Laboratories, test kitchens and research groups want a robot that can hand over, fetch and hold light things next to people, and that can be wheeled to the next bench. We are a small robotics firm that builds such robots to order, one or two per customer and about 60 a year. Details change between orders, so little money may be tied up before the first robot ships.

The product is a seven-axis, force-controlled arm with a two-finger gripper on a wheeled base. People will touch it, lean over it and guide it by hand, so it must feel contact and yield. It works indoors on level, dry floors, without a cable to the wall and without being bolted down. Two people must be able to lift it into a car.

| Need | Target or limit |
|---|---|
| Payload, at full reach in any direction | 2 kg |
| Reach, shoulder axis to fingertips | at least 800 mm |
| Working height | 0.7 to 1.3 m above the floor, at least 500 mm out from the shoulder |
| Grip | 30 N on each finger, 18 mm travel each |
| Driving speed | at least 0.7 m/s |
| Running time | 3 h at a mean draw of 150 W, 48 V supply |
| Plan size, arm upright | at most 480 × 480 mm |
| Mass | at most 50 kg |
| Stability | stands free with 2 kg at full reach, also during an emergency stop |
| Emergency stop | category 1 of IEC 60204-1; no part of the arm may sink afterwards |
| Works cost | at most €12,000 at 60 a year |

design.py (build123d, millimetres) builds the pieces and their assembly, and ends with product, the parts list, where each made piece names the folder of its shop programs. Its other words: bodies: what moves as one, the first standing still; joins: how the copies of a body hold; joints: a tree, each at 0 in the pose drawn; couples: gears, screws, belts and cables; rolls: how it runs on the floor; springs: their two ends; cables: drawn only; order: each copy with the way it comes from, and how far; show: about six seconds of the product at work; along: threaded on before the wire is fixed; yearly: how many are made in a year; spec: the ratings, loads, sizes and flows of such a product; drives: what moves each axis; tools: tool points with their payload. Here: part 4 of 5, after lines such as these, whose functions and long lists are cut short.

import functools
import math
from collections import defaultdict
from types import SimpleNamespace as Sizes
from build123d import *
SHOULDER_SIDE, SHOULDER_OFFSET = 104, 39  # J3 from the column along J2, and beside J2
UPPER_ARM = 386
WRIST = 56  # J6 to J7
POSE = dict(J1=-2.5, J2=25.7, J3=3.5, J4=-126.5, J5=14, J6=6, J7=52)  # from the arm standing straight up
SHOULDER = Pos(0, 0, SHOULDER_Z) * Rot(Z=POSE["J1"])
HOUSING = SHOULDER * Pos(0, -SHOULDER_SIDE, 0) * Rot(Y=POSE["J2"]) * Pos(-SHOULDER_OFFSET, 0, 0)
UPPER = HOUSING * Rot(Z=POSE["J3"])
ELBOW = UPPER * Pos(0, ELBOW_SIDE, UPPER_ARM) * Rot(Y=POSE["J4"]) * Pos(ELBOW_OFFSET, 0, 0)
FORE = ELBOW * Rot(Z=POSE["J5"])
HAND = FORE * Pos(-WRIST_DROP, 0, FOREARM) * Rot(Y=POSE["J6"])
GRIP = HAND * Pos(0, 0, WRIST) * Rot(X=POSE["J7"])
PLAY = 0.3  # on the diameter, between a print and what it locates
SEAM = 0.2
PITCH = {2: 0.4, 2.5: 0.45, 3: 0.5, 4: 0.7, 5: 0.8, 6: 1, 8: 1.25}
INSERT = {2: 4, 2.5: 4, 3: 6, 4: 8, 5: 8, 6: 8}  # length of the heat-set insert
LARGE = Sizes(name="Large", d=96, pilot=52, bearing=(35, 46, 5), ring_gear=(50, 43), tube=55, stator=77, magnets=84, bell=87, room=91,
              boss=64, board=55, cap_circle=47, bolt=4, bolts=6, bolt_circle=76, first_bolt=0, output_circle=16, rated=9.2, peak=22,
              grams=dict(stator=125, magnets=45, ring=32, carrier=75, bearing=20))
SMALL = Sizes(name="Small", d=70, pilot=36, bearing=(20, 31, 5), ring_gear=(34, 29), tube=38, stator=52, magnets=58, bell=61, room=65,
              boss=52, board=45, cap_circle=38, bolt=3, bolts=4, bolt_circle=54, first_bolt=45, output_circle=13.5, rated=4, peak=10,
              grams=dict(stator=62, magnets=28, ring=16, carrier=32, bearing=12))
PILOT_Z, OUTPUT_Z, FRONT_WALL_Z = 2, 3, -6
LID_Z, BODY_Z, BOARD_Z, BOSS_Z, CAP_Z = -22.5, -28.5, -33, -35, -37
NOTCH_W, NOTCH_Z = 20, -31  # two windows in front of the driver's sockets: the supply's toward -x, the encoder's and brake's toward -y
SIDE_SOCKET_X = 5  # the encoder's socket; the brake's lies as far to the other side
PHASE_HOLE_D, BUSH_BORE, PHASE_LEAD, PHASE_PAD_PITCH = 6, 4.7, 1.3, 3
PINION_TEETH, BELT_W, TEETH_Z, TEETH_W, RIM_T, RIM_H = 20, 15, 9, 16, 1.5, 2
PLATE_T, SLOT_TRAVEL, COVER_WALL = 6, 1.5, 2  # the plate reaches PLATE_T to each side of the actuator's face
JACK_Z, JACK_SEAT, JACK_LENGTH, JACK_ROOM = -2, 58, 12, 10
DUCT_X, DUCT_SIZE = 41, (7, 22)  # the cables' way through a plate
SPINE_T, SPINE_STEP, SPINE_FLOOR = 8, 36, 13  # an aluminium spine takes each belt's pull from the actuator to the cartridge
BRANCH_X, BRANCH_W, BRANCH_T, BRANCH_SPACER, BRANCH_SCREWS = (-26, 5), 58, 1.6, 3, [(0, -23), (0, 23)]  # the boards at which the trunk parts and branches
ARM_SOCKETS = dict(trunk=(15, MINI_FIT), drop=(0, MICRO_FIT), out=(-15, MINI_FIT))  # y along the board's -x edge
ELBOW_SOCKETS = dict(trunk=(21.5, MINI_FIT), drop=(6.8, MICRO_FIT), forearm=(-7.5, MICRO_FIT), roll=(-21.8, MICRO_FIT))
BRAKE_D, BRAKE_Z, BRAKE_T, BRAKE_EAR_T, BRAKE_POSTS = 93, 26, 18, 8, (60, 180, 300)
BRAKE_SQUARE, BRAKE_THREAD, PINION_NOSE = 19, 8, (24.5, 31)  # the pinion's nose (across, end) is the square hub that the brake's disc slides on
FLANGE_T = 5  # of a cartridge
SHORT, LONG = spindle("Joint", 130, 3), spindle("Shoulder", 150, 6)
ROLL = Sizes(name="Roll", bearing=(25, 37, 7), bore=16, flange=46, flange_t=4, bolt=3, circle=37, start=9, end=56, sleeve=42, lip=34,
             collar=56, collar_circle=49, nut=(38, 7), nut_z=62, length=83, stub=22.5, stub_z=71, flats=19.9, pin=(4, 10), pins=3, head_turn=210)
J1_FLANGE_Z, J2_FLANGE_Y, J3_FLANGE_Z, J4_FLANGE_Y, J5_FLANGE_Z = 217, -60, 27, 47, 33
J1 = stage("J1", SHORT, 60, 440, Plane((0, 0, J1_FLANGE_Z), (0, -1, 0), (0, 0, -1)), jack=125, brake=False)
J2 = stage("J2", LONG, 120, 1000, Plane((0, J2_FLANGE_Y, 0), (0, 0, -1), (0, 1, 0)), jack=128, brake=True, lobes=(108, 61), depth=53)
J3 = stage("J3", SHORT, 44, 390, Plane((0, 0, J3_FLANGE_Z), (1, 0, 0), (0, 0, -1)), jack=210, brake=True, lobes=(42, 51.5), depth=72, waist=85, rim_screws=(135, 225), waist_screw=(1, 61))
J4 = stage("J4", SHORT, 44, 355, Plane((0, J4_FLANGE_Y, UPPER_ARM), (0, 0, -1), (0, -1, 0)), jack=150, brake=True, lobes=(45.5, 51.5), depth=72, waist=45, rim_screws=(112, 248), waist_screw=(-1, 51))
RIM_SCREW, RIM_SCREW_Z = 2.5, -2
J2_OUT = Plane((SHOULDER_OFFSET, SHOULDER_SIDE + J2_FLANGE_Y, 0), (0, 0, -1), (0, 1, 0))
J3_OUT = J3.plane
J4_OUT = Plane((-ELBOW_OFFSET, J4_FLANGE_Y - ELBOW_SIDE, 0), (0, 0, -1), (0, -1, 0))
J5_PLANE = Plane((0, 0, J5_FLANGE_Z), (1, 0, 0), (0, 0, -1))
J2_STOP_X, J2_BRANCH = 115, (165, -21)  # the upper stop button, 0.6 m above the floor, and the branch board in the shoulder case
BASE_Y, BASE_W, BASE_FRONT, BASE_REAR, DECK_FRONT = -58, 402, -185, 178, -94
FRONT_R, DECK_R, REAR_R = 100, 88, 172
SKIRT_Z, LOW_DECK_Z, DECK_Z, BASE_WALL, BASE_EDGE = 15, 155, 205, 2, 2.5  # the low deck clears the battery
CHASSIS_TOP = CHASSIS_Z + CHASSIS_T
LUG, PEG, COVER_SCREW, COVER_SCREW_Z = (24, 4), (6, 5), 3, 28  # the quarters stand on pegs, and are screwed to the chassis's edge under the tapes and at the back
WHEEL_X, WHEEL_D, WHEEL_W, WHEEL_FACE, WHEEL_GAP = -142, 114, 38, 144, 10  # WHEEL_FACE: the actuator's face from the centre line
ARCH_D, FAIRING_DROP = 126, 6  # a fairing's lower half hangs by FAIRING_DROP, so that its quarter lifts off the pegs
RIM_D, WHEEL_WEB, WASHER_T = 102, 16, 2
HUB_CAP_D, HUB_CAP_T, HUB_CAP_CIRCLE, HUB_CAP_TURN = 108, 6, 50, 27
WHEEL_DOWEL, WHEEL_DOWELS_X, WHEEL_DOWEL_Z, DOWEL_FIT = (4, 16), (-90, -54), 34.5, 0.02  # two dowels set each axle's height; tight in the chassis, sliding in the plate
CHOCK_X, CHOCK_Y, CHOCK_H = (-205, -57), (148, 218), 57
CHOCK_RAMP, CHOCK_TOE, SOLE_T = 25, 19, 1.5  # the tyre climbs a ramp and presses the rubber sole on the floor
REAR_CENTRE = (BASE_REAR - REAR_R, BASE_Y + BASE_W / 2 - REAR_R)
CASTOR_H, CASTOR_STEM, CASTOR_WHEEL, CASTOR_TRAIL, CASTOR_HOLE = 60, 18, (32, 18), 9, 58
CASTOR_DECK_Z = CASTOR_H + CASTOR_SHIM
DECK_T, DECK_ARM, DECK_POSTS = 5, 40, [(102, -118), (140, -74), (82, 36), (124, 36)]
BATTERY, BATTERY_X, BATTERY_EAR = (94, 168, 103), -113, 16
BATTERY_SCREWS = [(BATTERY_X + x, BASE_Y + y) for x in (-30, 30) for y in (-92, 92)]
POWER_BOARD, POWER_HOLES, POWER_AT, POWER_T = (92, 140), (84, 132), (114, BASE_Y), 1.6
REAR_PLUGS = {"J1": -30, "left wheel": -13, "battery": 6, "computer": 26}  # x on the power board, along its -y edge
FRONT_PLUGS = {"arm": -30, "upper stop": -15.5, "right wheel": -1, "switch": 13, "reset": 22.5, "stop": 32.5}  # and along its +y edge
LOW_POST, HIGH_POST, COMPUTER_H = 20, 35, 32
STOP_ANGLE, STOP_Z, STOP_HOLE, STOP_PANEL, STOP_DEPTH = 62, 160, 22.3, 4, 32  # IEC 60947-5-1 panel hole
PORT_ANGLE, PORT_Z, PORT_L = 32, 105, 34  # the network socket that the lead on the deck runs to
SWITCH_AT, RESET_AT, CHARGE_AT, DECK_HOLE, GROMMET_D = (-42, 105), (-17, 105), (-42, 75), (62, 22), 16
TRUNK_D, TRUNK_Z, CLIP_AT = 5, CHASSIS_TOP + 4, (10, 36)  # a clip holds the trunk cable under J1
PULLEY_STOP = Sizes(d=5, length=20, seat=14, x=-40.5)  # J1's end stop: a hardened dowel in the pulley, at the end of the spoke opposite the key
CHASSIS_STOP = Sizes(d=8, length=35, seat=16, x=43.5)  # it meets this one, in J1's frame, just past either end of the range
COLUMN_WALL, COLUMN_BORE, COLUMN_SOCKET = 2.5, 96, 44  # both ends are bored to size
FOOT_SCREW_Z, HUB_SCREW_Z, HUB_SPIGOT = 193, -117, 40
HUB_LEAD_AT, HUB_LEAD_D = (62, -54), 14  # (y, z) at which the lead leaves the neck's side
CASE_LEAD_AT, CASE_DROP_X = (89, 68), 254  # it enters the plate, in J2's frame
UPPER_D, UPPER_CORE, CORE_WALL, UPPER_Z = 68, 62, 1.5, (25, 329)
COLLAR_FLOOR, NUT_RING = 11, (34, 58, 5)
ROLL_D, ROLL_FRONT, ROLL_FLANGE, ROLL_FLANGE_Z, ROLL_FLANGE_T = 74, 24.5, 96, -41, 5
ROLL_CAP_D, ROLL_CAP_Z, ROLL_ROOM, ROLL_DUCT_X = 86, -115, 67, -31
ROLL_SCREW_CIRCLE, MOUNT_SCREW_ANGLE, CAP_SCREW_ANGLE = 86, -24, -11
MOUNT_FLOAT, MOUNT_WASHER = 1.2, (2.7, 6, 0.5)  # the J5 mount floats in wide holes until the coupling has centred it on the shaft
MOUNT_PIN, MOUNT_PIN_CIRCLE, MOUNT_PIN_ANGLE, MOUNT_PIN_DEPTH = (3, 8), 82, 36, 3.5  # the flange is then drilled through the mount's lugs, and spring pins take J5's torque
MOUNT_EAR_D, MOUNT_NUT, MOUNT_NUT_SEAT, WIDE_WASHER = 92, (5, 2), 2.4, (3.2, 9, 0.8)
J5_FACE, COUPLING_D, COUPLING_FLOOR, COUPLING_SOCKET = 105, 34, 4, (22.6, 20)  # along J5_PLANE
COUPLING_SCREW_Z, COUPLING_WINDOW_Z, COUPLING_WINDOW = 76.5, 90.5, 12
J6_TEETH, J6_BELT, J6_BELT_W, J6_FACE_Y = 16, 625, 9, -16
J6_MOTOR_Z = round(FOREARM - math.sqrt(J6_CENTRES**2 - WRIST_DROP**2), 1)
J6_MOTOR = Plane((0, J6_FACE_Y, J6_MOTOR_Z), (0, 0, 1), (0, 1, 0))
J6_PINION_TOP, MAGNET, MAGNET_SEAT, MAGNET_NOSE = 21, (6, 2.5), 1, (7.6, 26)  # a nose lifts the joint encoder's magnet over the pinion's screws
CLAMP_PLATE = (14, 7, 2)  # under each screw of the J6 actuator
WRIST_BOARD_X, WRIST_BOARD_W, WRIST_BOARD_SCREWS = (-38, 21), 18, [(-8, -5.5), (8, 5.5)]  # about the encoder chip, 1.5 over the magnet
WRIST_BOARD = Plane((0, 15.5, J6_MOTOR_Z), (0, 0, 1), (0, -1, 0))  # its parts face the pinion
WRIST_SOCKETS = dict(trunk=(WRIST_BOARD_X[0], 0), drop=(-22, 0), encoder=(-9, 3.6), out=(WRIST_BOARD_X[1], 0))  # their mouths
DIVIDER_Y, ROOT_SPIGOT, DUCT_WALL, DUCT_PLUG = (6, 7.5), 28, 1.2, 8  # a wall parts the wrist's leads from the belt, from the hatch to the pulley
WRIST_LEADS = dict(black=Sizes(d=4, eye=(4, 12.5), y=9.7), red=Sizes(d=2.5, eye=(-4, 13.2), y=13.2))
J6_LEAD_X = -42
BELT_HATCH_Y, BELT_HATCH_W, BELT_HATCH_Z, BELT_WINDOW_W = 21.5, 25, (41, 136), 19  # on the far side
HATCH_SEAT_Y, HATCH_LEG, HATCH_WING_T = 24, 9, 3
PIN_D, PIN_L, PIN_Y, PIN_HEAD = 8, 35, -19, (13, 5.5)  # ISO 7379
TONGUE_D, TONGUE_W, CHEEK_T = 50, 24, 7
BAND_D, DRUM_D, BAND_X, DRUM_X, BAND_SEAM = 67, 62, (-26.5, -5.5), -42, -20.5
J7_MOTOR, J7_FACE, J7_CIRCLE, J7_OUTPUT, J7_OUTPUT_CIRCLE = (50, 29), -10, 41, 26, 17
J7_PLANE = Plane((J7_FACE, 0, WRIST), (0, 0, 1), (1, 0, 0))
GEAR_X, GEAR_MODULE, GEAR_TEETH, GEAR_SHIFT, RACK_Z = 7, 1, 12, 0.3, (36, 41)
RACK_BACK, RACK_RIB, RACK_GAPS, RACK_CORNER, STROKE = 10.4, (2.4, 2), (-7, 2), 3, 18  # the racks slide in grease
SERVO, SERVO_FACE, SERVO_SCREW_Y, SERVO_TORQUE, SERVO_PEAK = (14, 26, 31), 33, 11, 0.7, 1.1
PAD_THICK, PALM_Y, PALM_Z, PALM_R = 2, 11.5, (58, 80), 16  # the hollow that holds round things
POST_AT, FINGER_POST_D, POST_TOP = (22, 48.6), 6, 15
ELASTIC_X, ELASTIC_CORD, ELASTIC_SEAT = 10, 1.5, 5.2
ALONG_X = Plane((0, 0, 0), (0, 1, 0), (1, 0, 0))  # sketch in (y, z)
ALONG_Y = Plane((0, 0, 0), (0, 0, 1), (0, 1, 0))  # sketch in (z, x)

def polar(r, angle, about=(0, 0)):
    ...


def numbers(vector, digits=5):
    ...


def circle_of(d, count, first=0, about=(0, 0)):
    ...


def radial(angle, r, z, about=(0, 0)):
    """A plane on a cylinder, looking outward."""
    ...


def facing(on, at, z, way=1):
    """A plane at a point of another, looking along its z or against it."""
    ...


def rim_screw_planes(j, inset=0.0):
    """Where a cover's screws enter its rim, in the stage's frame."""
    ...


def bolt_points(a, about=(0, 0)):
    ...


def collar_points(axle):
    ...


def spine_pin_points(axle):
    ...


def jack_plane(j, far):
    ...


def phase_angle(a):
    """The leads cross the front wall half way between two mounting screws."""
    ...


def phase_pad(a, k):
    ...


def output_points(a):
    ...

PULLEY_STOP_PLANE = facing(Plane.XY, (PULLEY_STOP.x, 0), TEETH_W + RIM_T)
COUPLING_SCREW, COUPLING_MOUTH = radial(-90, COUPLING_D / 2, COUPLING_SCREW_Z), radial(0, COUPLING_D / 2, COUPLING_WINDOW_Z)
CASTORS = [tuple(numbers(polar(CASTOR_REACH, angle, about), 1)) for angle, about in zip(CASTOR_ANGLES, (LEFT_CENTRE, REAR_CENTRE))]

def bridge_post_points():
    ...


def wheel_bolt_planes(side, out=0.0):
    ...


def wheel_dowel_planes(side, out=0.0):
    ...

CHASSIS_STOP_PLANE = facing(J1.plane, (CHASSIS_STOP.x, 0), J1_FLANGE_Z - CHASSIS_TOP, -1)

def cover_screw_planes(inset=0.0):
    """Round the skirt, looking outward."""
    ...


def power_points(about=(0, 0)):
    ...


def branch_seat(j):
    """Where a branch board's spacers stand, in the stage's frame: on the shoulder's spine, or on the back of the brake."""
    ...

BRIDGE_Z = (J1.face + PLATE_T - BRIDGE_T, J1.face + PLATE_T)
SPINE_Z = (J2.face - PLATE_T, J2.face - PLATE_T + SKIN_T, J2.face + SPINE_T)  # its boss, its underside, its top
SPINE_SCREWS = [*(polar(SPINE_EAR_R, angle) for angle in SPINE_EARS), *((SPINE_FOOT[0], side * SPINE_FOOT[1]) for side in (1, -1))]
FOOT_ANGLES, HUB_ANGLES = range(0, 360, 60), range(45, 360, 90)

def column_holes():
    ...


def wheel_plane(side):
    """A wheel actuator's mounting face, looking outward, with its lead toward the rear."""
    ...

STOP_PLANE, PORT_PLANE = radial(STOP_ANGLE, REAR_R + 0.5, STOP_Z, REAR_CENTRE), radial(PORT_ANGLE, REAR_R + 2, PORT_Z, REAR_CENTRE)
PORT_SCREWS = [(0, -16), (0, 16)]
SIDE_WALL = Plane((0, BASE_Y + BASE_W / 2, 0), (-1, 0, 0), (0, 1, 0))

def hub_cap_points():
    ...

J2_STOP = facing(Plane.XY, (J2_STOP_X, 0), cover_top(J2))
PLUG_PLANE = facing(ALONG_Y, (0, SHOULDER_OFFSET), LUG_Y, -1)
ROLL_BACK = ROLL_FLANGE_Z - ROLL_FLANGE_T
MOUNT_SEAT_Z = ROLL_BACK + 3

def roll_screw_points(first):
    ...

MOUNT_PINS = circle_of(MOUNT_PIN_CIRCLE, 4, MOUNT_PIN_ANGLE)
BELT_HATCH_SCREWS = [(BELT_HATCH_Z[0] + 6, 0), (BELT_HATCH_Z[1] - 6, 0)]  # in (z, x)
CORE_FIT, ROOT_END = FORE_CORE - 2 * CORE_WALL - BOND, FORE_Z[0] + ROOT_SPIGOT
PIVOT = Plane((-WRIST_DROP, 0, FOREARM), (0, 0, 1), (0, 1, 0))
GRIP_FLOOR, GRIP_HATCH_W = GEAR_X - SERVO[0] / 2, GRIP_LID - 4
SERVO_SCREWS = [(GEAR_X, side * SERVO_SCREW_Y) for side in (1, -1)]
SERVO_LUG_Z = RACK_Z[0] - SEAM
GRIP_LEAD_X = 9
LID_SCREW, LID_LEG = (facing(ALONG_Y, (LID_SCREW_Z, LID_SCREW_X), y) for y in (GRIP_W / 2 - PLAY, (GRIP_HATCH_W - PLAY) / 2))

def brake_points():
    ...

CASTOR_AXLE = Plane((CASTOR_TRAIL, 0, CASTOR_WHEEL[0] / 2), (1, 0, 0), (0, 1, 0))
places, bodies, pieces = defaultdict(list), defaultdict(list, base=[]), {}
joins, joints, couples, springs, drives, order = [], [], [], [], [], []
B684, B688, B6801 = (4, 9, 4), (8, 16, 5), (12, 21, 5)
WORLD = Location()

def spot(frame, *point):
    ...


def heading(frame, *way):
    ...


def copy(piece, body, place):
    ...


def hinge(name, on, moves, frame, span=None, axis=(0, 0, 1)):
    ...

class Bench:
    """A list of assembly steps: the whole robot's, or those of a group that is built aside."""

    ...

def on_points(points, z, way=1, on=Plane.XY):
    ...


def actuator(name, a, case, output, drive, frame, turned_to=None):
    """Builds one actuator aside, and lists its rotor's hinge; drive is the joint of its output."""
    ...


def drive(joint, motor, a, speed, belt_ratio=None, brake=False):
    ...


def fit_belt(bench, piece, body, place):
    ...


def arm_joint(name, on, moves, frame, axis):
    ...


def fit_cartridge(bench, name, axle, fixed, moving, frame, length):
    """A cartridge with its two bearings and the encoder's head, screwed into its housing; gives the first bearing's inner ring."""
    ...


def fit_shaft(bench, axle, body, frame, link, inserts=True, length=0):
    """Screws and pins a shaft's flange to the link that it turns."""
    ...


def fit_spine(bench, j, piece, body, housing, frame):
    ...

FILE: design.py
def fit_branch_board(bench, j, body, frame):
    seat = frame * branch_seat(j).location
    bench.several("Board spacer", body, [seat * Pos(*at) for at in BRANCH_SCREWS], 10)
    bench.add("Elbow branch board" if j is J4 else "Arm branch board", body, seat * Pos(Z=BRANCH_SPACER), travel=20)
    bench.screws("ISO4762", 3, 10, body, seat, on_points(BRANCH_SCREWS, BRANCH_SPACER + BRANCH_T))


def fit_stop(bench, pin, body, into, mouth):
    bench.add(f"Stop pin {pin.d}x{pin.length}", body, mouth * Pos(Z=-pin.seat), travel=pin.length, press=into)


def belt_stage(bench, j, fixed, moving, frame, turning, link, shaft_copy, pulley_piece, speed):
    """Completes a belt-driven joint on its housing: cartridge, actuator, the driven link, pulley, belt and brake.
    The jack screw tensions the belt, and the actuator's screws are tightened, before the brake goes on; in service the brake stays on and holds the arm."""
    axle, output, seat = j.axle, f"{j.name} output", frame * Pos(j.c, 0, j.face)
    first = fit_cartridge(bench, j.name, axle, fixed, moving, frame, 12 if j is J1 else 16)
    hinge(output, fixed, output, seat)
    motor = actuator(j.name, LARGE, fixed, output, output, seat)
    if j is J4:  # it comes in from the side, and drops into its slots
        bench.take(motor, seat, (0, 0, -1), 0)
        bench.reroute(seat, (0, 0, -7), (0, 110, 0))
    elif j is J2:  # it slides up into the spine's fork
        bench.take(motor, seat, (1, 0, 0), LARGE.d)
    else:
        bench.take(motor, seat, (0, 0, -1), 25)
    plain = [at for k, at in enumerate(bolt_points(LARGE)) if not (j.brake and 60 * k in BRAKE_POSTS or j is J2 and k == 0)]
    under_head = PLATE_T if j is J1 else SPINE_T
    bench.screws("ISO7380", 4, under_head - FRONT_WALL_Z, fixed, seat, on_points(plain, under_head))
    bench.screws("ISO4026", 3, JACK_LENGTH, fixed, frame, [jack_plane(j, LARGE.d / 2 + JACK_LENGTH)], 60 if j is J2 else 0)
    pinion_copy = bench.add("Pinion", output, seat, travel=12)
    bench.screws("ISO4762", 4, 35, output, seat, on_points(output_points(LARGE), PINION_NOSE[1]))
    bench.take(link, frame, (0, 0, -1), axle.length + 60)
    joins.append([first, shaft_copy, "press"])
    bench.add("Encoder ring", moving, turning * Pos(Z=axle.end), travel=40)
    bench.add("Key", moving, turning * Pos(Z=j.face + TEETH_Z), (1, 0, 0), 8)
    hub = turning * Pos(Z=j.face + TEETH_Z)
    if j is J1:  # its stop pin is pressed in first
        group = Bench("base pulley set")
        wheel = group.add(pulley_piece, moving, hub)
        fit_stop(group, PULLEY_STOP, moving, wheel, hub * PULLEY_STOP_PLANE.location)
        bench.take(group, hub, (0, 0, 1), 32)
    else:
        wheel = bench.add(pulley_piece, moving, hub, travel=32)
    bench.add("Lock nut M35", moving, turning * Pos(Z=axle.nut_z), travel=12)
    band = fit_belt(bench, f"{j.name} belt", fixed, frame * Pos(Z=j.face + TEETH_Z + TEETH_W / 2))
    bench.add("Pinion flange", output, seat * Pos(Z=TEETH_Z + TEETH_W), travel=14, glue=pinion_copy)
    if j.brake:
        bench.several("Brake spacer", fixed, [seat * Pos(*at, SPINE_T) for at in brake_points()], 25)
        bench.put([copy("Brake", fixed, seat), copy("Brake disc", output, seat)], seat, travel=15)
        bench.screws("ISO4762", 4, 40, fixed, seat, on_points(brake_points(), BRAKE_Z + BRAKE_EAR_T))
        fit_branch_board(bench, j, fixed, frame)
    couples.append({"follows": output, "drive": j.name, "between": [pinion_copy, wheel], "belt": band})
    drive(j.name, motor.motor, LARGE, speed, j.teeth / PINION_TEETH, j.brake)


def fit_stop_button(bench, body, place):
    bench.add("Stop button", body, place, travel=STOP_DEPTH + 5)
    bench.add("Button nut", body, place * Pos(Z=-STOP_PANEL - 4), (0, 0, -1), STOP_DEPTH)


def close_cover(bench, j, piece, body, frame):
    if j is J2:
        cover = Bench("shoulder cover set")
        cover.add(piece, body, frame)
        fit_stop_button(cover, body, frame * J2_STOP.location)
        bench.take(cover, frame, (0, 0, 1), j.depth + 5)
    else:
        bench.add(piece, body, frame, travel=j.depth + 5)
    bench.screws("ISO10642", RIM_SCREW, 6, body, frame, rim_screw_planes(j))


def build_gripper(bench):
    """On the J7 output."""
    housing = bench.add("Gripper housing", "gripper", GRIP, (1, 0, 0), 10)
    bench.screws("ISO10642", 3, 10, "gripper", GRIP, on_points(circle_of(J7_OUTPUT_CIRCLE, 4, 45), GRIP_FLOOR, on=ALONG_X))
    bench.add("Guide rail", "gripper", GRIP, travel=10, glue=housing)
    racks = {}
    for side, name, its_rack in ((-1, "Left", "Lower rack"), (1, "Right", "Upper rack")):
        body = f"{name.lower()} finger"
        group = Bench(f"{body} set")
        racks[body] = group.add(its_rack, body, GRIP)
        jaw = group.add(f"{name} finger", body, GRIP, travel=10, glue=racks[body])
        group.add("Tip pad", body, GRIP * ALONG_Y.offset(min(0, side * PAD_THICK)).location, (0, 0, -side), 5, glue=jaw)
        group.add(f"{name} palm pad", body, GRIP, (0, -side, -0.5), 8, glue=jaw)
        bench.take(group, GRIP, (0, side, 0), 60)
        joints.append({"name": body, "type": "slide", "on": "gripper", "moves": body, "at": numbers(spot(GRIP, GEAR_X, 0, RACK_Z[0]), 3), "axis": numbers(heading(GRIP, 0, side, 0)), "range": [0, STROKE]})
    axis, unit = GRIP * Pos(GEAR_X, 0, 0) * Rot(Z=180 / GEAR_TEETH), Bench("gripper servo set")
    motor = [copy("Gripper servo", "gripper", GRIP), copy("Gripper servo shaft", "gripper pinion", axis)]
    unit.put(motor)
    gear = unit.add("Gripper pinion", "gripper pinion", axis, travel=12, glue=motor[1])  # the square drives it, and retaining compound keeps it on
    bench.take(unit, GRIP, (1, 0, 0), 0)
    bench.reroute(GRIP, (0, 0, SERVO_FACE - RACK_Z[1] - PLAY), (30, 0, 0))
    bench.screws("ISO10642", 2, 6, "gripper", GRIP, on_points(SERVO_SCREWS, SERVO_LUG_Z), 20)
    band = copy("Elastic band", "right finger", GRIP * facing(ALONG_X, (0, POST_AT[1]), ELASTIC_X).location)  # it takes up the racks' backlash
    bench.steps.append({"put": [band], "in_place": "wound"})
    hooks = [numbers(spot(GRIP, ELASTIC_X, side * (POST_AT[0] + ELASTIC_SEAT / 2), POST_AT[1]), 3) for side in (-1, 1)]
    springs.append({"copy": band, "from": ["left finger", hooks[0]], "to": ["right finger", hooks[1]]})
    lid = Bench("gripper lid set")
    lid.inserts(RIM_SCREW, "gripper", lid.add("Gripper lid", "gripper", GRIP), GRIP, [LID_LEG])
    bench.take(lid, GRIP, (1, 0, 0), 15)
    bench.screws("ISO10642", RIM_SCREW, 20, "gripper", GRIP, [LID_SCREW])
    per_degree = math.radians(GEAR_MODULE * GEAR_TEETH / 2)
    hinge("gripper", "gripper", "gripper pinion", axis, [0, math.floor(STROKE / per_degree)])
    couples.extend({"follows": body, "drive": "gripper", "ratio": round(per_degree, 5), "between": [rack, gear]} for body, rack in racks.items())
    drives.append({"joint": "gripper", "by": motor, "rated": SERVO_TORQUE, "peak": SERVO_PEAK, "speed": 300})


def build_wrist():
    bench, axle, motor_frame = Bench("wrist set"), Bench("wrist pulley set"), HAND * J7_PLANE.location
    band = bench.add("Wrist body", "wrist", HAND)
    pivot = HAND * ALONG_Y.location
    bench.pulley = axle.add("Wrist pulley", "wrist", pivot)
    bench.races = [axle.bearing(B688, "forearm", "wrist", pivot * Pos(Z=z), way, bench.pulley, 8) for z, way in ((-TONGUE_W / 2, -1), (TONGUE_W / 2 - B688[2], 1))]
    bench.take(axle, pivot, (0, 0, 1), 30)
    joins.append([bench.pulley, band, "glue"])
    motor = [copy("Wrist actuator", "wrist", motor_frame), copy("Wrist actuator output", "gripper", GRIP * Pos(Z=-WRIST) * J7_PLANE.location)]
    bench.put(motor, motor_frame, (0, 0, -1), 25)
    bench.screws("ISO10642", 3, 10, "wrist", motor_frame, on_points(circle_of(J7_CIRCLE, 4, 45), BAND_X[1] - J7_FACE))
    bench.add("Wrist drum", "wrist", motor_frame, (0, 0, -1), 25)
    bench.screws("ISO10642", 3, 8, "wrist", motor_frame, on_points(circle_of(J7_CIRCLE, 2, 90), DRUM_X - J7_FACE, -1))
    build_gripper(bench)
    drives.append({"joint": "J7", "by": motor, "rated": 3, "peak": 7, "speed": 240})
    bench.belt = fit_belt(bench, "J6 belt", "forearm", FORE * Plane(PIVOT.origin, Vector(0, 0, J6_MOTOR_Z) - PIVOT.origin, (0, 1, 0)).location)
    return bench


def build_forearm():
    bench, body, wrist = Bench("forearm set"), "forearm", build_wrist()
    root = bench.add("Forearm root", body, FORE)
    bench.shaft = fit_shaft(bench, ROLL, body, FORE * J5_PLANE.location, root)
    bench.inserts(RIM_SCREW, body, root, FORE, on_points(BELT_HATCH_SCREWS, BELT_HATCH_Y, on=ALONG_Y))
    lead_duct = bench.add("Lead duct", body, FORE, travel=DUCT_PLUG + 4, glue=root)
    core = bench.add("Forearm core", body, FORE, travel=215, glue=root)
    joins.append([core, lead_duct, "glue"])
    for piece, travel in (("Forearm collar", 215), ("Forearm shell", 200), ("Wrist collar", 60)):
        bench.add(piece, body, FORE, travel=travel, glue=core)
    fork = bench.add("Wrist fork", body, FORE, travel=25, glue=core)
    pivot = FORE * PIVOT.location
    bench.inserts(6, body, fork, pivot, [Plane.XY.offset(PIN_Y + PIN_L + INSERT[6])])
    bench.take(wrist, FORE, (0, 0, 1), 320)  # its belt goes down the forearm first
    bench.add("Pivot pin", body, pivot * facing(Plane.XY, (0, 0), PIN_Y, -1).location, travel=55)
    bench.wrist = wrist
    return bench

def fit_wrist_drive(bench, wrist):
    seat = FORE * J6_MOTOR.location
    hinge("J6 output", "forearm", "J6 output", seat)
    motor = actuator("J6", SMALL, "forearm", "J6 output", "J6 output", seat)
    small = motor.add("Wrist pinion", "J6 output", seat, travel=8)
    motor.screws("ISO4762", 3, 25, "J6 output", seat, on_points(output_points(SMALL), J6_PINION_TOP))
    motor.add("Encoder magnet", "J6 output", seat * Pos(Z=MAGNET_NOSE[1] - MAGNET_SEAT), travel=8, glue=small)
    motor.add("Belt cam", "forearm", seat, travel=30)
    bench.take(motor, seat, (0, 0, -1), 45)
    bench.several("Clamp plate", "forearm", [seat * Pos(*at, PLATE_T) for at in bolt_points(SMALL)], 40)
    bench.screws("ISO4762", 3, 14, "forearm", seat, on_points(bolt_points(SMALL), PLATE_T + CLAMP_PLATE[2]), 50)  # at 0.5 N m
    lid, board = Bench("belt hatch set"), FORE * WRIST_BOARD.location
    lid.inserts(2, "forearm", lid.add("Belt hatch", "forearm", FORE), board, on_points(WRIST_BOARD_SCREWS, 0))
    lid.add("Wrist board", "forearm", board)
    lid.screws("ISO4762", 2, 6, "forearm", board, on_points(WRIST_BOARD_SCREWS, BRANCH_T))
    bench.take(lid, FORE, (0, 1, 0), 35)
    bench.several("Washer M2.5", "forearm", [FORE * plane.location for plane in on_points(BELT_HATCH_SCREWS, HATCH_SEAT_Y, on=ALONG_Y)], 6)
    bench.screws("ISO7380", RIM_SCREW, 8, "forearm", FORE, on_points(BELT_HATCH_SCREWS, HATCH_SEAT_Y + MOUNT_WASHER[2], on=ALONG_Y))
    couples.append({"follows": "J6 output", "drive": "J6", "between": [small, wrist.pulley], "belt": wrist.belt})
    drive("J6", motor.motor, SMALL, 240, belt_ratio=1)


def build_elbow():
    """The roll housing with the forearm in it, and the J5 and J6 drives."""
    bench, body, forearm = Bench("elbow set"), "elbow", build_forearm()
    frame, turning = ELBOW * J5_PLANE.location, FORE * J5_PLANE.location
    housing = bench.add("Roll housing", body, ELBOW)
    bench.inserts(ROLL.bolt, body, housing, frame, on_points(collar_points(ROLL), ROLL.end - FLANGE_T))
    first = fit_cartridge(bench, "J5", ROLL, body, "forearm", frame, 12)
    bench.take(forearm, frame, (0, 0, -1), ROLL.length + 10)
    joins.append([first, forearm.shaft, "press"])
    bench.add("Roll encoder ring", "forearm", turning * Pos(Z=ROLL.end), travel=35)
    bench.add("Lock nut M25", "forearm", turning * Pos(Z=ROLL.nut_z), travel=25)
    face = Pos(Z=J5_FLANGE_Z - J5_FACE)
    motor = actuator("J5", SMALL, body, "forearm", "J5", ELBOW * face, FORE * face)
    coupling = motor.add("Roll coupling", "forearm", turning, (0, 0, -1), 8)
    motor.add("Window bush", "forearm", turning * COUPLING_MOUTH.location, travel=8, glue=coupling)
    motor.screws("ISO4762", 3, 10, "forearm", turning, on_points(output_points(SMALL), J5_FACE - OUTPUT_Z - COUPLING_FLOOR, -1))
    motor.screws("ISO4026", 4, 6, "forearm", turning, [radial(-90, ROLL.flats / 2 + 6, COUPLING_SCREW_Z)])  # tightened through the roll housing's flange, before the mount's screws
    mount = Bench("J5 drive set")
    cup = mount.add("Roll motor mount", body, ELBOW)
    mount.take(motor, ELBOW, (0, 0, -1), 40)
    mount.several("Wide washer M3", body, [ELBOW * face * Pos(*at, PLATE_T) for at in bolt_points(SMALL)], 40)
    mount.screws("ISO4762", 3, 12, body, ELBOW * face, on_points(bolt_points(SMALL), PLATE_T + WIDE_WASHER[2]))
    trap = Pos(ROLL_SCREW_CIRCLE / 2, 0, ROLL_BACK - MOUNT_NUT_SEAT) * Rot(X=180)
    mount.several("Nut M2.5", body, [ELBOW * Rot(Z=MOUNT_SCREW_ANGLE + angle) * trap for angle in range(0, 360, 90)], 8)
    cap = Bench("roll cap set")
    cap.inserts(RIM_SCREW, body, cap.add("Roll cap", body, ELBOW), ELBOW, on_points(roll_screw_points(CAP_SCREW_ANGLE), ROLL_BACK))
    bench.take(mount, ELBOW, (0, 0, -1), 25)
    for at in roll_screw_points(MOUNT_SCREW_ANGLE):  # the flange's screws come in from the side
        bench.add("Washer M2.5", body, ELBOW * Pos(*at, MOUNT_SEAT_Z))
        bench.reroute(ELBOW, (0, 0, 6), (*at, 0))
        bench.screws("ISO4762", RIM_SCREW, 8, body, ELBOW, on_points([at], MOUNT_SEAT_Z + MOUNT_WASHER[2]))
        bench.reroute(ELBOW, (0, 0, 11), (*at, 0))
    bench.pins(MOUNT_PIN, body, ELBOW, on_points(MOUNT_PINS, ROLL_BACK + MOUNT_PIN_DEPTH - 0.5 - MOUNT_PIN[1], -1), cup, housing)
    bench.take(cap, ELBOW, (0, 0, -1), 75)
    for at in roll_screw_points(CAP_SCREW_ANGLE):
        bench.screws("ISO10642", RIM_SCREW, 8, body, ELBOW, on_points([at], ROLL_FLANGE_Z))
        bench.reroute(ELBOW, (0, 0, 9), (*at, 0))
    drive("J5", motor.motor, SMALL, 240)
    fit_wrist_drive(bench, forearm.wrist)
    bench.shaft = fit_shaft(bench, SHORT, body, ELBOW * J4_OUT.location, housing)
    return bench


def build_upper_arm():
    bench, body, elbow, frame = Bench("upper arm set"), "upper arm", build_elbow(), UPPER * J4.plane.location
    collar = bench.add("Root collar", body, UPPER)
    bench.add("Nut ring", body, UPPER * J3_OUT.location * Pos(Z=-COLLAR_FLOOR - NUT_RING[2]), (0, 0, -1), 75)
    bench.shaft = fit_shaft(bench, SHORT, body, UPPER * J3_OUT.location, collar, False, SHORT.flange_t + COLLAR_FLOOR + NUT_RING[2])
    core = bench.add("Upper core", body, UPPER, travel=75, glue=collar)
    for piece in ("Front shell", "Rear shell"):
        bench.add(piece, body, UPPER, travel=265, glue=core)
    bench.add("Elbow collar", body, UPPER, travel=90, glue=core)
    housing = bench.add("Elbow housing", body, UPPER, travel=100, glue=core)
    fit_spine(bench, J4, "Elbow spine", body, housing, frame)
    belt_stage(bench, J4, body, "elbow", frame, ELBOW * J4_OUT.location, elbow, elbow.shaft, "Arm pulley", 180)
    close_cover(bench, J4, "Elbow cover", body, frame)
    return bench


def build_arm_housing():
    bench, body, upper, frame = Bench("arm housing set"), "arm housing", build_upper_arm(), HOUSING * J3.plane.location
    housing = bench.add("Upper arm housing", body, HOUSING)
    fit_spine(bench, J3, "Upper arm spine", body, housing, frame)
    belt_stage(bench, J3, body, "upper arm", frame, UPPER * J3_OUT.location, upper, upper.shaft, "Arm pulley", 180)
    close_cover(bench, J3, "Upper arm cover", body, frame)
    bench.shaft = fit_shaft(bench, LONG, body, HOUSING * J2_OUT.location, housing)
    bench.add("Shoulder plug", body, HOUSING * PLUG_PLANE.location, travel=16, snap=housing)
    return bench


def build_shoulder():
    bench, body, arm, frame = Bench("arm set"), "column", build_arm_housing(), SHOULDER * J2.plane.location
    hub = bench.hub = bench.add("Shoulder hub", body, SHOULDER)
    bench.inserts(4, body, hub, frame, on_points(collar_points(LONG), LONG.face - PLATE_T))
    bench.inserts(5, body, hub, SHOULDER, [radial(a, (COLUMN_BORE - PLAY) / 2 - 0.2, HUB_SCREW_Z) for a in HUB_ANGLES])
    case = Bench("shoulder case set")
    spine = case.add("Shoulder spine", body, frame)
    for piece, side in (("Upper shoulder plate", -1), ("Lower shoulder plate", 1)):
        group = Bench(f"{piece.lower()} set")
        half = group.add(piece, body, frame)
        group.inserts(RIM_SCREW, body, half, frame, [p for p in rim_screw_planes(J2, COVER_WALL + SEAM) if p.origin.X * side > 0])
        if side > 0:
            group.inserts(3, body, half, frame, [jack_plane(J2, JACK_SEAT)], 60)
        case.take(group, frame, (0, 0, -1), 20)
    case.screws("ISO10642", 3, 10, body, frame, on_points(SPINE_SCREWS, SPINE_Z[0], -1))
    bench.take(case, frame, (0, 0, 1), 20)
    bench.pins(LONG.pin, body, frame, on_points(spine_pin_points(LONG), LONG.end - FLANGE_T), spine, hub)
    belt_stage(bench, J2, body, "arm housing", frame, HOUSING * J2_OUT.location, arm, arm.shaft, "Shoulder pulley", 120)
    close_cover(bench, J2, "Shoulder cover", body, frame)
    return bench


COLUMN = Rot(Z=POSE["J1"])


def build_column():
    """The column standing in its bridge, with the J1 drive."""
    post, bench, turning = Bench("column set"), Bench("J1 set"), COLUMN * J1.plane.location
    foot = post.add("Column foot", "column", COLUMN)
    shaft_copy = fit_shaft(post, SHORT, "column", turning, foot, False)
    bench.tube = post.add("Column", "column", COLUMN, travel=45)
    post.screws("ISO7380", 5, 10, "column", COLUMN, column_holes()[: len(FOOT_ANGLES)])
    bench.add("Bridge", "base", J1.plane.location)
    belt_stage(bench, J1, "base", "column", J1.plane.location, turning, post, shaft_copy, "Base pulley", 120)
    return bench


def fit_wheel(bench, chassis, side, name):
    frame, body = wheel_plane(side).location, f"{name} wheel"
    group, rim = Bench(f"{name} drive set"), Bench(f"{name} wheel set")
    hinge(body, "base", body, frame)
    flat = Plane((WHEEL_X, BASE_Y + side * WHEEL_FACE + PLATE_T * (side > 0), WHEEL_D / 2), (1, 0, 0), (0, -1, 0))
    group.add("Wheel plate", "base", flat.location)
    motor = actuator(body, LARGE, "base", body, body, frame)
    group.take(motor, frame, (0, 0, -1), 10)
    group.screws("ISO7380", 4, 12, "base", frame, on_points(bolt_points(LARGE), PLATE_T))
    bench.several("Dowel pin", "base", [plane.location for plane in wheel_dowel_planes(side, PLATE_T - WHEEL_DOWEL[1])], 20, press=chassis)
    bench.take(group, frame, (0, 0, 1), 100)
    bench.screws("ISO4762", 6, 16, "base", WORLD, wheel_bolt_planes(side, PLATE_T))
    hub = rim.add("Wheel", body, frame)
    rim.inserts(3, body, hub, frame, on_points(hub_cap_points(), WHEEL_GAP + WHEEL_W))
    tread = rim.add("Tyre", body, frame, travel=45, glue=hub)
    bench.take(rim, frame, (0, 0, 1), 20)
    bench.add("Wheel washer", body, frame, travel=40)
    bench.screws("ISO4762", 4, 20, body, frame, on_points(output_points(LARGE), WHEEL_WEB + WASHER_T))
    bench.add("Hub cap", body, frame * Pos(Z=WHEEL_GAP + WHEEL_W), travel=10)
    bench.screws("ISO10642", 3, 12, body, frame, on_points(hub_cap_points(), WHEEL_GAP + WHEEL_W + HUB_CAP_T))
    drive(body, motor.motor, LARGE, 1000)
    return [body, tread]


POWER_Z = CASTOR_DECK_Z + DECK_T + LOW_POST
COMPUTER_Z = POWER_Z + POWER_T + HIGH_POST


def fit_rear_deck(bench):
    """The castors, and above them the power board and the computer."""
    bench.several("Deck spacer", "base", [Pos(*at, CHASSIS_TOP) for at in DECK_POSTS], 10)
    deck = Bench("castor deck set")
    deck.add("Castor deck", "base", WORLD)
    for at, name in zip(CASTORS, ("left", "right")):
        frame, fork, wheel = Pos(*at), f"{name} castor", f"{name} castor wheel"
        deck.add("Castor shim", "base", frame * Pos(Z=CASTOR_H), (0, 0, -1), 10)
        deck.put([copy("Castor stem", "base", frame), copy("Castor fork", fork, frame), copy("Castor wheel", wheel, frame * CASTOR_AXLE.location)], way=(0, 0, -1), travel=20)
        deck.add("Castor nut", "base", frame * Pos(Z=CASTOR_DECK_Z + DECK_T), travel=15)
        hinge(fork, "base", fork, frame * Pos(Z=CASTOR_H - 8))
        hinge(wheel, fork, wheel, frame * CASTOR_AXLE.location)
    bench.take(deck, WORLD, (0, 0, 1), 80)
    bench.screws("ISO4762", 8, 35, "base", WORLD, on_points(DECK_POSTS, CASTOR_DECK_Z + DECK_T))
    corners = power_points(POWER_AT)
    bench.several("Low standoff", "base", [Pos(*at, CASTOR_DECK_Z + DECK_T) for at in corners], 15)
    bench.add("Power board", "base", Pos(*POWER_AT, POWER_Z))
    bench.several("High standoff", "base", [Pos(*at, POWER_Z + POWER_T) for at in corners], 15)
    bench.add("Computer", "base", Pos(*POWER_AT, COMPUTER_Z))
    bench.screws("ISO4762", 3, 8, "base", WORLD, on_points(corners, COMPUTER_Z + 2))


def fit_base_cover(bench):
    """Each quarter goes on and comes off with the robot standing and the arm in place: off its pegs, then the rear ones back, the front ones forward and over their wheels."""
    segments = {}
    for x_side, y_side, piece in ((-1, -1, "Front left cover"), (-1, 1, "Front right cover"), (1, -1, "Rear left cover"), (1, 1, "Rear right cover")):
        group = Bench(f"{piece.lower()} set")
        segment = segments[x_side, y_side] = group.add(piece, "base", WORLD)
        if (x_side, y_side) == (1, 1):
            group.inserts(3, "base", segment, WORLD, on_points(PORT_SCREWS, 0, on=PORT_PLANE))
            group.add("Network socket", "base", PORT_PLANE.location, travel=10)
            group.screws("ISO4762", 3, 10, "base", WORLD, on_points(PORT_SCREWS, 4, on=PORT_PLANE))
            fit_stop_button(group, "base", STOP_PLANE.location)
            group.add("Deck grommet", "base", Pos(*DECK_HOLE, DECK_Z), travel=8, snap=segment)
        if (x_side, y_side) == (-1, 1):
            switch, reset, socket = (facing(SIDE_WALL, (-x, z), 0).location for x, z in (SWITCH_AT, RESET_AT, CHARGE_AT))
            group.add("Main switch", "base", switch, travel=20, snap=segment)
            for part, its_nut, place in (("Reset button", "Reset nut", reset), ("Charge socket", "Socket nut", socket)):
                group.add(part, "base", place, travel=20)
                group.add(its_nut, "base", place * Pos(Z=-BASE_WALL - 2.5), (0, 0, -1), 16)
        if len(group.steps) > 1:
            bench.take(group, WORLD, (1, 0, 0), 200)
        else:
            bench.put([segment])
        bench.reroute(WORLD, (0, 0, FAIRING_DROP), *([(-15, 0, 0), (0, 0, 104)] if x_side < 0 else []), (200 * x_side, 0, 0))
    bench.screws("ISO10642", COVER_SCREW, 12, "base", WORLD, cover_screw_planes())
    for piece, pair in (("Side tape", ((-1, -1), (1, -1))), ("Front tape", ((-1, -1), (-1, 1))), ("Rear tape", ((1, -1), (1, 1)))):
        strip = bench.add(piece, "base", WORLD, travel=200)
        joins.extend([strip, segments[k], "glue"] for k in pair)
    bench.add("Deck lid", "base", WORLD, travel=90, rests=segments[-1, -1])


def build_robot():
    bench = Bench()
    arm_joint("J1", "base", "column", COLUMN * Pos(Z=J1_FLANGE_Z), (0, 0, 1))
    arm_joint("J2", "column", "arm housing", SHOULDER, (0, 1, 0))
    arm_joint("J3", "arm housing", "upper arm", UPPER, (0, 0, 1))
    arm_joint("J4", "upper arm", "elbow", UPPER * Pos(Z=UPPER_ARM), (0, 1, 0))
    arm_joint("J5", "elbow", "forearm", FORE, (0, 0, 1))
    arm_joint("J6", "forearm", "wrist", HAND, (0, 1, 0))
    arm_joint("J7", "wrist", "gripper", GRIP, (1, 0, 0))
    chassis = bench.add("Chassis", "base", WORLD)
    fit_stop(bench, CHASSIS_STOP, "base", chassis, CHASSIS_STOP_PLANE.location)
    wheels = [fit_wheel(bench, chassis, -1, "left"), fit_wheel(bench, chassis, 1, "right")]
    fit_rear_deck(bench)
    bench.add("Battery", "base", WORLD, travel=100)
    bench.screws("ISO4762", 5, 12, "base", WORLD, on_points(BATTERY_SCREWS, CHASSIS_TOP + 4))
    bench.add("Cable clip", "base", Pos(*CLIP_AT, CHASSIS_TOP), travel=10)
    bench.screws("ISO7380", 4, 8, "base", WORLD, on_points([CLIP_AT], CHASSIS_TOP + 2))
    bench.several("Bridge spacer", "base", [Pos(*at, CHASSIS_TOP) for at in bridge_post_points()], 130)
    column, shoulder = build_column(), build_shoulder()
    bench.take(column, WORLD, (0, 0, 1), 140)
    bench.screws("ISO4762", 8, 70, "base", WORLD, on_points(bridge_post_points(), J1_FLANGE_Z - BRIDGE_Z[0]))
    bench.take(shoulder, WORLD, (0, 0, 1), 320)
    joins.append([shoulder.hub, column.tube, "glue"])
    bench.screws("ISO7380", 5, 10, "column", COLUMN, column_holes()[len(FOOT_ANGLES) :])
    fit_base_cover(bench)
    for side, name in ((-1, "Left"), (1, "Right")):
        body = f"{name.lower()} chock"
        group = Bench(f"{body} set")
        cradle = group.add(f"{name} chock", body, WORLD)
        group.add("Chock sole", body, Pos(WHEEL_X, BASE_Y, SOLE_T * (side < 0)) * Rot(X=90 - 90 * side), (0, 0, -side), 5, glue=cradle)
        bench.take(group, WORLD, (0, side, 0), 75)
        joints.append({"name": body, "type": "slide", "on": "base", "moves": body, "at": [WHEEL_X, BASE_Y + side * CHOCK_Y[1], 0], "axis": [0, side, 0], "range": [0, 75], "loose": True})
    order.extend(bench.steps)
    return wheels


WHEELS = build_robot()


# 48 V: the battery (12 Ah, 30 A), through the battery lead, the 20 A fuse and two stop relays in series on the power board, then a fuse for each branch: 10 A for the arm, 5 A for J1 and for each wheel.
#   The controller shares 20 A among the drives. The charge lead goes to the battery's own fused charge port.
# 12 V: the power board's converter (5 A), switched by the main switch. It feeds the computer (2 A) and, through a 2 A fuse, the relays' coils, the gripper servo (0.7 A) and, at a stop, the drivers' logic.
# 10 V (0.1 A) and 3.3 V (0.5 A): two step-down converters on each driver, for its gates, its controller and the absolute ring encoders of J1 to J5. The wrist board, which reads a magnet on J6's pinion, has its own for 3.3 V. J7 has its driver and encoder inside.
# RUN: 48 V through the first stop relay, a 1 A fuse and a relay of its own, apart from the bus. It feeds the brakes of J2, J3 and J4 (0.23 A each to open, half of it to stay open); a 30 V clamp on each driver closes them in 30 ms.
# Stop, category 1 of IEC 60204-1: two buttons, on the base and on the shoulder case, each with two contacts, in two chains. Either chain, the main switch or the computer's watchdog drops the latching relay.
#   All drives then ramp to rest under power in 1 s, each by itself if CAN is silent. The brakes close on the standing arm while the motors still hold it, and the gripper keeps its hold.
#   Whatever the software does, two timers, each enough alone, cut RUN at 1.3 s and the bus at 1.7 s. The wrist then sinks on its shorted windings.
#   With 2 kg at full reach that ramp, from any one axis's full speed or the base's 1 m/s, keeps the floor's reaction 16 mm or more inside the wheels; the controller shares this margin among axes that move together.
#   The wheels' windings are never shorted: if the battery cuts out, the 22 ohm resistor across the dead bus slows them with 1.6 N m each.
#   At rest a test current holds the point between the stop relays at 10 V, and any welded contact shifts it. The reset button works only once the computer has read that. The lead on the deck is its network lead.
# Drives: each motor has its own driver board, with a fuse and the rotor's encoder; three PTFE phase leads (0.35 mm2) join the two. One lead of six ETFE cores brings 48 V, ground, 12 V, RUN and the CAN pair:
#   the trunk, 5 mm with 0.75 mm2 power cores on 10 A, to J2, J3 and J4; 4 mm with 0.5 mm2 on 5 A to each large driver and to the forearm; 3 mm with 0.25 mm2 on 3 A to the small drivers.
#   At the wrist the black lead takes 48 V (on 3 A) and CAN to J7, the red one 12 V and CAN to the gripper. The red pair at the shoulder are the upper stop button's two chains. CAN ends in 120 ohm on the power board and in the gripper's plug.
# The trunk parts at a branch board under each belt cover and at the wrist board behind the forearm's hatch, which carry these fuses. Leads are threaded with their crimped contacts bare, and these are then clicked into the plugs' housings.
cables = []
BEND, PAIR_D = 3.1, 1.8  # x the cable's diameter; a switch's lead, or the two cores of a stop chain
BLACK, RED, SLATE = "black rubber", "#c0281e rubber", "#3a3038 rubber"
LANES = dict(trunk=7.5, drop=2.5, brake=-3.5, encoder=-7)  # side by side in a duct
COIL_R, COIL_START, COIL_TURNS = 24.5, -44, 2  # round the roll coupling
PLUG_Z, PLUG_L = POWER_Z + POWER_T + 5, 11  # a plug stands PLUG_L out of its socket


def way(body, frame, *points):
    frame = frame if isinstance(frame, Location) else frame.location
    return [(body, spot(frame, *point)) for point in points]


def cable(d, finish, corners):
    """Straight from corner to corner, with an arc in each."""
    points = [point for _, point in corners]
    runs = [(b - a).normalized() for a, b in zip(points, points[1:])]
    through = [(*corners[0], runs[0])]
    for (body, corner), before, after in zip(corners[1:], runs, runs[1:]):
        back = BEND * d * math.tan(math.radians(before.get_angle(after)) / 2)
        through += [(body, corner - before * back, before), (body, corner + after * back, after)] if back > 0.05 else [(body, corner, after)]
    through.append((*corners[-1], runs[-1]))
    cables.append({"d": d, "finish": finish, "through": [[body, numbers(point, 2), numbers(run, 4)] for body, point, run in through]})


def beside(corners, far):
    """The corners of a lead that keeps its distance from these through every bend."""
    runs = [(b - a).normalized() for (_, a), (_, b) in zip(corners, corners[1:])]
    shifts = [far]
    for before, after in zip(runs, runs[1:]):
        mitre = before + after
        shifts.append(far - before * (far.dot(mitre) / before.dot(mitre)))
        far = shifts[-1] - after * shifts[-1].dot(after)
    return [(body, point + shift) for (body, point), shift in zip(corners, [*shifts, far])]


def pair(finish, corners):
    """Two thin leads side by side."""
    aside = (corners[1][1] - corners[0][1]).cross(Vector(0, 0, 1)).normalized() * (PAIR_D / 2 + 0.05)
    for side in (1, -1):
        cable(PAIR_D, finish, beside(corners, side * aside))


def plug(name, out):
    """A lead's first two corners at the power board."""
    x, side = (REAR_PLUGS[name], -1) if name in REAR_PLUGS else (FRONT_PLUGS[name], 1)
    return way("base", Pos(*POWER_AT, PLUG_Z), *((x, side * (POWER_BOARD[1] / 2 + far), 0) for far in (0, out)))


def socket(a, body, seat):
    """The supply's socket, at the edge of an actuator's driver board."""
    return way(body, seat, (1.5 - a.board / 2, 0, NOTCH_Z))


def side_socket(a, body, seat, x, out):
    """Round the driver's boss, out from it, to a socket in the second window."""
    far = a.boss / 2 + out
    return way(body, seat, (-0.6 * far, -far, NOTCH_Z), (x, -far, NOTCH_Z), (x, 2.5 - a.board / 2, NOTCH_Z))


def phase_leads(a, body, seat):
    """They are bonded to the housings all the way, and soldered into the driver board."""
    front, back, outside, hole = FRONT_WALL_Z - PHASE_LEAD / 2 - 0.05, LID_Z + PHASE_LEAD / 2 + 0.05, a.room / 2 + 0.1, phase_pad(a, 0)[0]
    angle = phase_angle(a)
    across_lid = [(*polar(outside - 7.5, angle), back), (hole + 9.5, 0, back)] if angle else []
    middle = way(body, seat, *((*polar(r, angle), z) for r, z in ((a.stator / 2 - 3, front), (outside, front), (outside, back))), *across_lid, (hole, 0, back), (hole, 0, BODY_Z - 0.8))
    for k, finish in enumerate((RED, "#e0b020 rubber", BLACK), -1):
        cable(PHASE_LEAD, finish, beside(middle, heading(seat, *polar(k * (PHASE_LEAD + 0.05), angle + 90), 0)) + way(body, seat, (*phase_pad(a, k), BOARD_Z)))


def stage_leads(j, body, frame, x=DUCT_X):
    """From the ring encoder and the brake, through the duct at x, to the joint's own driver."""
    seat, low, high, notch = frame * Pos(j.c, 0, j.face), j.face + PLATE_T + (1.5 if j is J1 else 0.5), j.face + BRAKE_Z + BRAKE_T - 10, j.face + NOTCH_Z
    head, y, clear = (*polar(32, SHORT.head_turn + 30), low), LANES["encoder"], x + (18 if j is J3 else 10)
    if j is J1:
        turn = [(68, -46, low), (68, -46, notch)]
    else:
        turn = [*([(42, y, low)] if j is J2 else []), (x, y, low), (x, y, notch), (clear, y, notch)]
    cable(2, BLACK, way(body, frame, head, *turn) + side_socket(LARGE, body, seat, SIDE_SOCKET_X, 10))
    if j.brake:
        y = LANES["brake"]
        cable(2, BLACK, way(body, frame, (j.c - BRAKE_D / 2 + 0.1, y, high), (x, y, high), (x, y, notch), (clear + 3, y, notch)) + side_socket(LARGE, body, seat, -SIDE_SOCKET_X, 5))
    phase_leads(LARGE, body, seat)
    return socket(LARGE, body, seat)


def wire_base():
    base, lead_z = functools.partial(way, "base", WORLD), J1_FLANGE_Z - J1.face - NOTCH_Z
    cable(6, BLACK, plug("battery", 62) + base((-86, -190, 112), (-86, BASE_Y - BATTERY[1] / 2, 112)))
    cable(3, BLACK, base((CHARGE_AT[0], 130, CHARGE_AT[1]), (CHARGE_AT[0], 104, CHARGE_AT[1]), (-80, 70, 100), (-80, BASE_Y + BATTERY[1] / 2, 100)))
    for name, (x, z), y, end in (("switch", SWITCH_AT, 98, 126), ("reset", RESET_AT, 108, 127)):
        pair(RED, plug(name, 12) + base((POWER_AT[0] + FRONT_PLUGS[name], y - 56, 112), (60, y, z), (x, y, z), (x, end, z)))
    x = POWER_AT[0] + REAR_PLUGS["computer"]
    cable(4, BLACK, plug("computer", 24) + base((x, BASE_Y - POWER_BOARD[1] / 2 - 24, COMPUTER_Z + 17), (x, BASE_Y + 9 - POWER_BOARD[1] / 2, COMPUTER_Z + 17)))
    deck = [(*at, DECK_Z + 2.2) for at in ((100, 54), (125, 61), polar(REAR_R + 9, PORT_ANGLE, REAR_CENTRE))]
    port = (100, BASE_Y - 9 + POWER_BOARD[1] / 2, COMPUTER_Z + 17)
    cable(4, SLATE, base(port, (100, DECK_HOLE[1], port[2]), (*DECK_HOLE, port[2]), (*DECK_HOLE, DECK_Z + 14), *deck, (*deck[-1][:2], PORT_Z + PORT_L / 2)))
    cable(3, BLACK, plug("stop", 14) + base((134, 30, STOP_Z)) + way("base", STOP_PLANE, (0, 0, -STOP_DEPTH - 30), (0, 0, -STOP_DEPTH)))
    cable(4, BLACK, plug("J1", 20) + base((60, -148, lead_z), (60, -62, lead_z), (0, -62, lead_z)) + stage_leads(J1, "base", J1.plane.location))
    for side, name, out, turn in ((-1, "left wheel", 50, [(-40, -178, 60)]), (1, "right wheel", 67, [(-40, 79, 60)])):
        cable(4, BLACK, plug(name, out) + base(*turn) + way("base", wheel_plane(side), (-66, 0, NOTCH_Z)) + socket(LARGE, "base", wheel_plane(side)))
        phase_leads(LARGE, "base", wheel_plane(side).location)


def branch_port(j, name, out=0):
    """A point in front of a branch board's socket, in the stage's frame."""
    y, kind = (ELBOW_SOCKETS if j is J4 else ARM_SOCKETS)[name]
    return tuple(branch_seat(j).from_local_coords((BRANCH_X[0] - out, y, BRANCH_SPACER + BRANCH_T + kind.high / 2)))


def wire_arm_stage(j, body, frame, trunk):
    """The trunk comes up the duct to the branch board, and the joint's drop goes back down it."""
    inlet, outlet, y, notch = branch_port(j, "trunk"), branch_port(j, "drop"), LANES["drop"], j.face + NOTCH_Z
    cable(TRUNK_D, BLACK, trunk + way(body, frame, (DUCT_X, LANES["trunk"], inlet[2]), branch_port(j, "trunk", PLUG_L), inlet))
    cable(4, BLACK, way(body, frame, outlet, branch_port(j, "drop", PLUG_L), (DUCT_X, y, outlet[2]), (DUCT_X, y, notch - 1.5)) + stage_leads(j, body, frame))


def into_shaft(j, body, frame, name, y=0.0):
    """From the branch board over the lock nut into the hollow shaft."""
    mouth = branch_port(j, name)
    return way(body, frame, mouth, (DUCT_X - 8, *mouth[1:]), (0, y, mouth[2]))

def wire_shoulder():
    """The trunk from the power board to the elbow, with the drops to J2, J3 and J4."""
    case, housing, upper = SHOULDER * J2.plane.location, HOUSING * J3.plane.location, UPPER * J4.plane.location
    (y, z), (down, aside), floor, top, low = HUB_LEAD_AT, CASE_LEAD_AT, TRUNK_Z, LONG.length + 6, branch_port(J2, "trunk")[2]
    column, inside = functools.partial(way, "column", SHOULDER), functools.partial(way, "column", case)
    trunk = plug("arm", 54) + way("base", WORLD, (0, 66, floor), (0, 0, floor)) + column((0, 0, -190), (0, 10, -110), (0, 10, z + 3), (-9, y, z + 3), (-40, y, z + 3), (-44.5, y, -76), (-aside, y, 2 - down))
    cable(TRUNK_D, BLACK, trunk + inside((down - 2, aside, low - 2), (down + 13, 42, low - 2), branch_port(J2, "trunk", 34), branch_port(J2, "trunk")))
    stop = plug("upper stop", 60) + way("base", WORLD, (-6, 72, floor), (-6, 0, floor)) + column((-6, 0, -330), (0, 6, -190), (0, 16, -110), (0, 16, z - 12), (0, 24, z - 3), (-8, y - 9, z - 3), (-16, y, z - 3), (-31, y, z - 2.4))
    stop += column((-37, y, z - 10), (-40, y, -77), (-47, y, -85), (-61, y, -89), (-aside, y + 9, -3 - down))
    pair(RED, stop + inside((down + 3, aside, low + 7), (J2_STOP_X, 36, low + 7), (J2_STOP_X, 10.2, low + 7)))
    y, under = LANES["drop"], J2.face + SPINE_T + 2.2
    drop = inside(branch_port(J2, "drop"), branch_port(J2, "drop", PLUG_L), (*branch_port(J2, "drop", 30)[:2], under), (195, 33, under), (CASE_DROP_X - 24, y, under + 2), (CASE_DROP_X, y, under + 2), (CASE_DROP_X, y, J2.face + NOTCH_Z))
    cable(4, BLACK, drop + stage_leads(J2, "column", case, CASE_DROP_X))
    trunk = inside(branch_port(J2, "out"), branch_port(J2, "out", 27), (J2_STOP_X, 24, top), (0, 0, top)) + way("arm housing", HOUSING, (SHOULDER_OFFSET, 0, 0), (DUCT_X, 0, -36))
    wire_arm_stage(J3, "arm housing", housing, trunk + way("arm housing", housing, (DUCT_X, LANES["trunk"], J3.face + NOTCH_Z - 8)))
    trunk = into_shaft(J3, "arm housing", housing, "out") + way("upper arm", UPPER, (0, 0, UPPER_Z[0] + 40)) + way("upper arm", upper, (DUCT_X + 60, LANES["trunk"], J4_FLANGE_Y), (DUCT_X, LANES["trunk"], J4_FLANGE_Y))
    wire_arm_stage(J4, "upper arm", upper, trunk)
    return into_shaft(J4, "upper arm", upper, "forearm", 2), into_shaft(J4, "upper arm", upper, "roll", -2)


def roll_coil():
    """Over two turns, 340 mm, lie free. Over J5's range the coil shrinks to a radius of 21 and grows to 31, between the coupling (19) and the mount's wall (31.5)."""
    first, last, end = 240, 360 * (COIL_TURNS + 1) - 60 + POSE["J5"], J5_FLANGE_Z - COUPLING_WINDOW_Z
    count = round((last - first) / 45)
    corner = COIL_R / math.cos(math.radians(last - first) / count / 2)
    points = [(*polar(corner, first + (last - first) * k / count), COIL_START + (end - COIL_START) * k / count) for k in range(count)]
    return way("elbow", ELBOW, *points[: count // 2]) + way("forearm", ELBOW, *points[count // 2 :]) + way("forearm", FORE, (10, -27, end), (26, -19.5, end), (26, 1.8, end), (0, 0, end))


def wire_forearm(trunk, to_j5):
    """Past the elbow the trunk is thinner. A coil takes up J5's turn; the wrist's two leads lie in waves in their duct, which pay out into the loops over J6."""
    elbow, forearm, black, red = functools.partial(way, "elbow", ELBOW), functools.partial(way, "forearm", FORE), WRIST_LEADS["black"], WRIST_LEADS["red"]

    def mouth(name, aside=0, out=0):
        x, y = WRIST_SOCKETS[name]
        return way("forearm", FORE * WRIST_BOARD.location, (x + out, y + aside, BRANCH_T + 1.4))

    def through_duct(lead):
        waves = [(12 * (-1) ** k, lead.y, 196 + 23 * k) for k in range(6)]
        return mouth("out", -lead.eye[0]) + forearm((*lead.eye, ROOT_END - 2 * DUCT_PLUG), (*lead.eye, ROOT_END + DUCT_PLUG), *waves)

    cable(4, BLACK, trunk + elbow((ROLL_DUCT_X, -5.5, 1), (ROLL_DUCT_X, -5.5, COIL_START)) + roll_coil() + forearm((1.5, 1, 43)) + mouth("trunk", -3, -7) + mouth("trunk", -3))
    loop = forearm((0, black.y, 332), (11, black.y, 349.5), (37, black.y, 348), (37, black.y, 370)) + way("wrist", HAND, (14, black.y, 14), (-12, black.y, 19), (-15, black.y, 33))
    cable(black.d, BLACK, through_duct(black) + loop)
    loop = forearm((-3, red.y, 330), (12, red.y, 350), (35, red.y, 354)) + way("wrist", HAND, (GRIP_LEAD_X + 6, red.y - 3.5, 17))
    cable(red.d, RED, through_duct(red) + loop + way("gripper", GRIP, (GRIP_LEAD_X, 0, -42), (GRIP_LEAD_X, 0, -12), (GEAR_X, 0, SERVO_FACE - SERVO[2])))
    seat, outside = ELBOW * Pos(Z=J5_FLANGE_Z - J5_FACE), -38.7
    cable(3, BLACK, to_j5 + elbow((ROLL_DUCT_X, -1, 5.5), (ROLL_DUCT_X, -1, -48), (outside, -1, -62)) + way("elbow", seat, (outside, -1, NOTCH_Z - 1)) + socket(SMALL, "elbow", seat))
    ring_lead = way("elbow", ELBOW * J5_PLANE.location, (*polar(24.5, ROLL.head_turn + 30), ROLL.end + 5.5), (*polar(27, ROLL.head_turn + 30), ROLL.end + 13))
    ring_lead += elbow((-27, 14, -38), (ROLL_DUCT_X, 4, -50), (outside, 4, -62)) + way("elbow", seat, (outside, 4, CAP_Z + 1), (-33, -16, CAP_Z + 1))
    cable(2, BLACK, ring_lead + side_socket(SMALL, "elbow", seat, 0, 7))
    phase_leads(SMALL, "elbow", seat)
    seat = FORE * J6_MOTOR.location
    cable(3, BLACK, mouth("drop") + way("forearm", seat, (J6_LEAD_X, -1, -J6_FACE_Y), (J6_LEAD_X, -1, NOTCH_Z)) + socket(SMALL, "forearm", seat))
    cable(2, BLACK, mouth("encoder") + way("forearm", seat, (J6_LEAD_X, -4, -J6_FACE_Y), (J6_LEAD_X, -4, NOTCH_Z)) + side_socket(SMALL, "forearm", seat, 0, 5))
    phase_leads(SMALL, "forearm", seat)


wire_base()
wire_forearm(*wire_shoulder())


# ================================================================ the parts list
WHITE, ORANGE, GREY = "#ece4dc plastic", "#e8761c plastic", "#3c3e42 anodised aluminium"
ALU, HARD_ALU, STEEL, ALLOY_STEEL, BRASS = "aluminium 6061-T6", "aluminium 7075-T6", "mild steel S235", "alloy steel 42CrMo4", "brass C360"


def thread(d, start, end, male=False, pitch=None):
    return {"male": male, "d": d, "pitch": pitch or PITCH[d], "from": numbers(start, 3), "to": numbers(end, 3)}


def threads_under(d, depth, planes):
    return [thread(d, p.origin, p.origin - p.z_dir * depth) for p in planes]


def made(names, material, finish, **more):
    for name in names.split(", "):
        pieces[name] = {"folder": name.lower().replace(" ", "_"), "material": material, "finish": finish, **more}


def bought(name, what, finish, material, grams, **more):
    pieces[name] = {"bought": what, "finish": finish, "material": material, "grams": grams, **more}
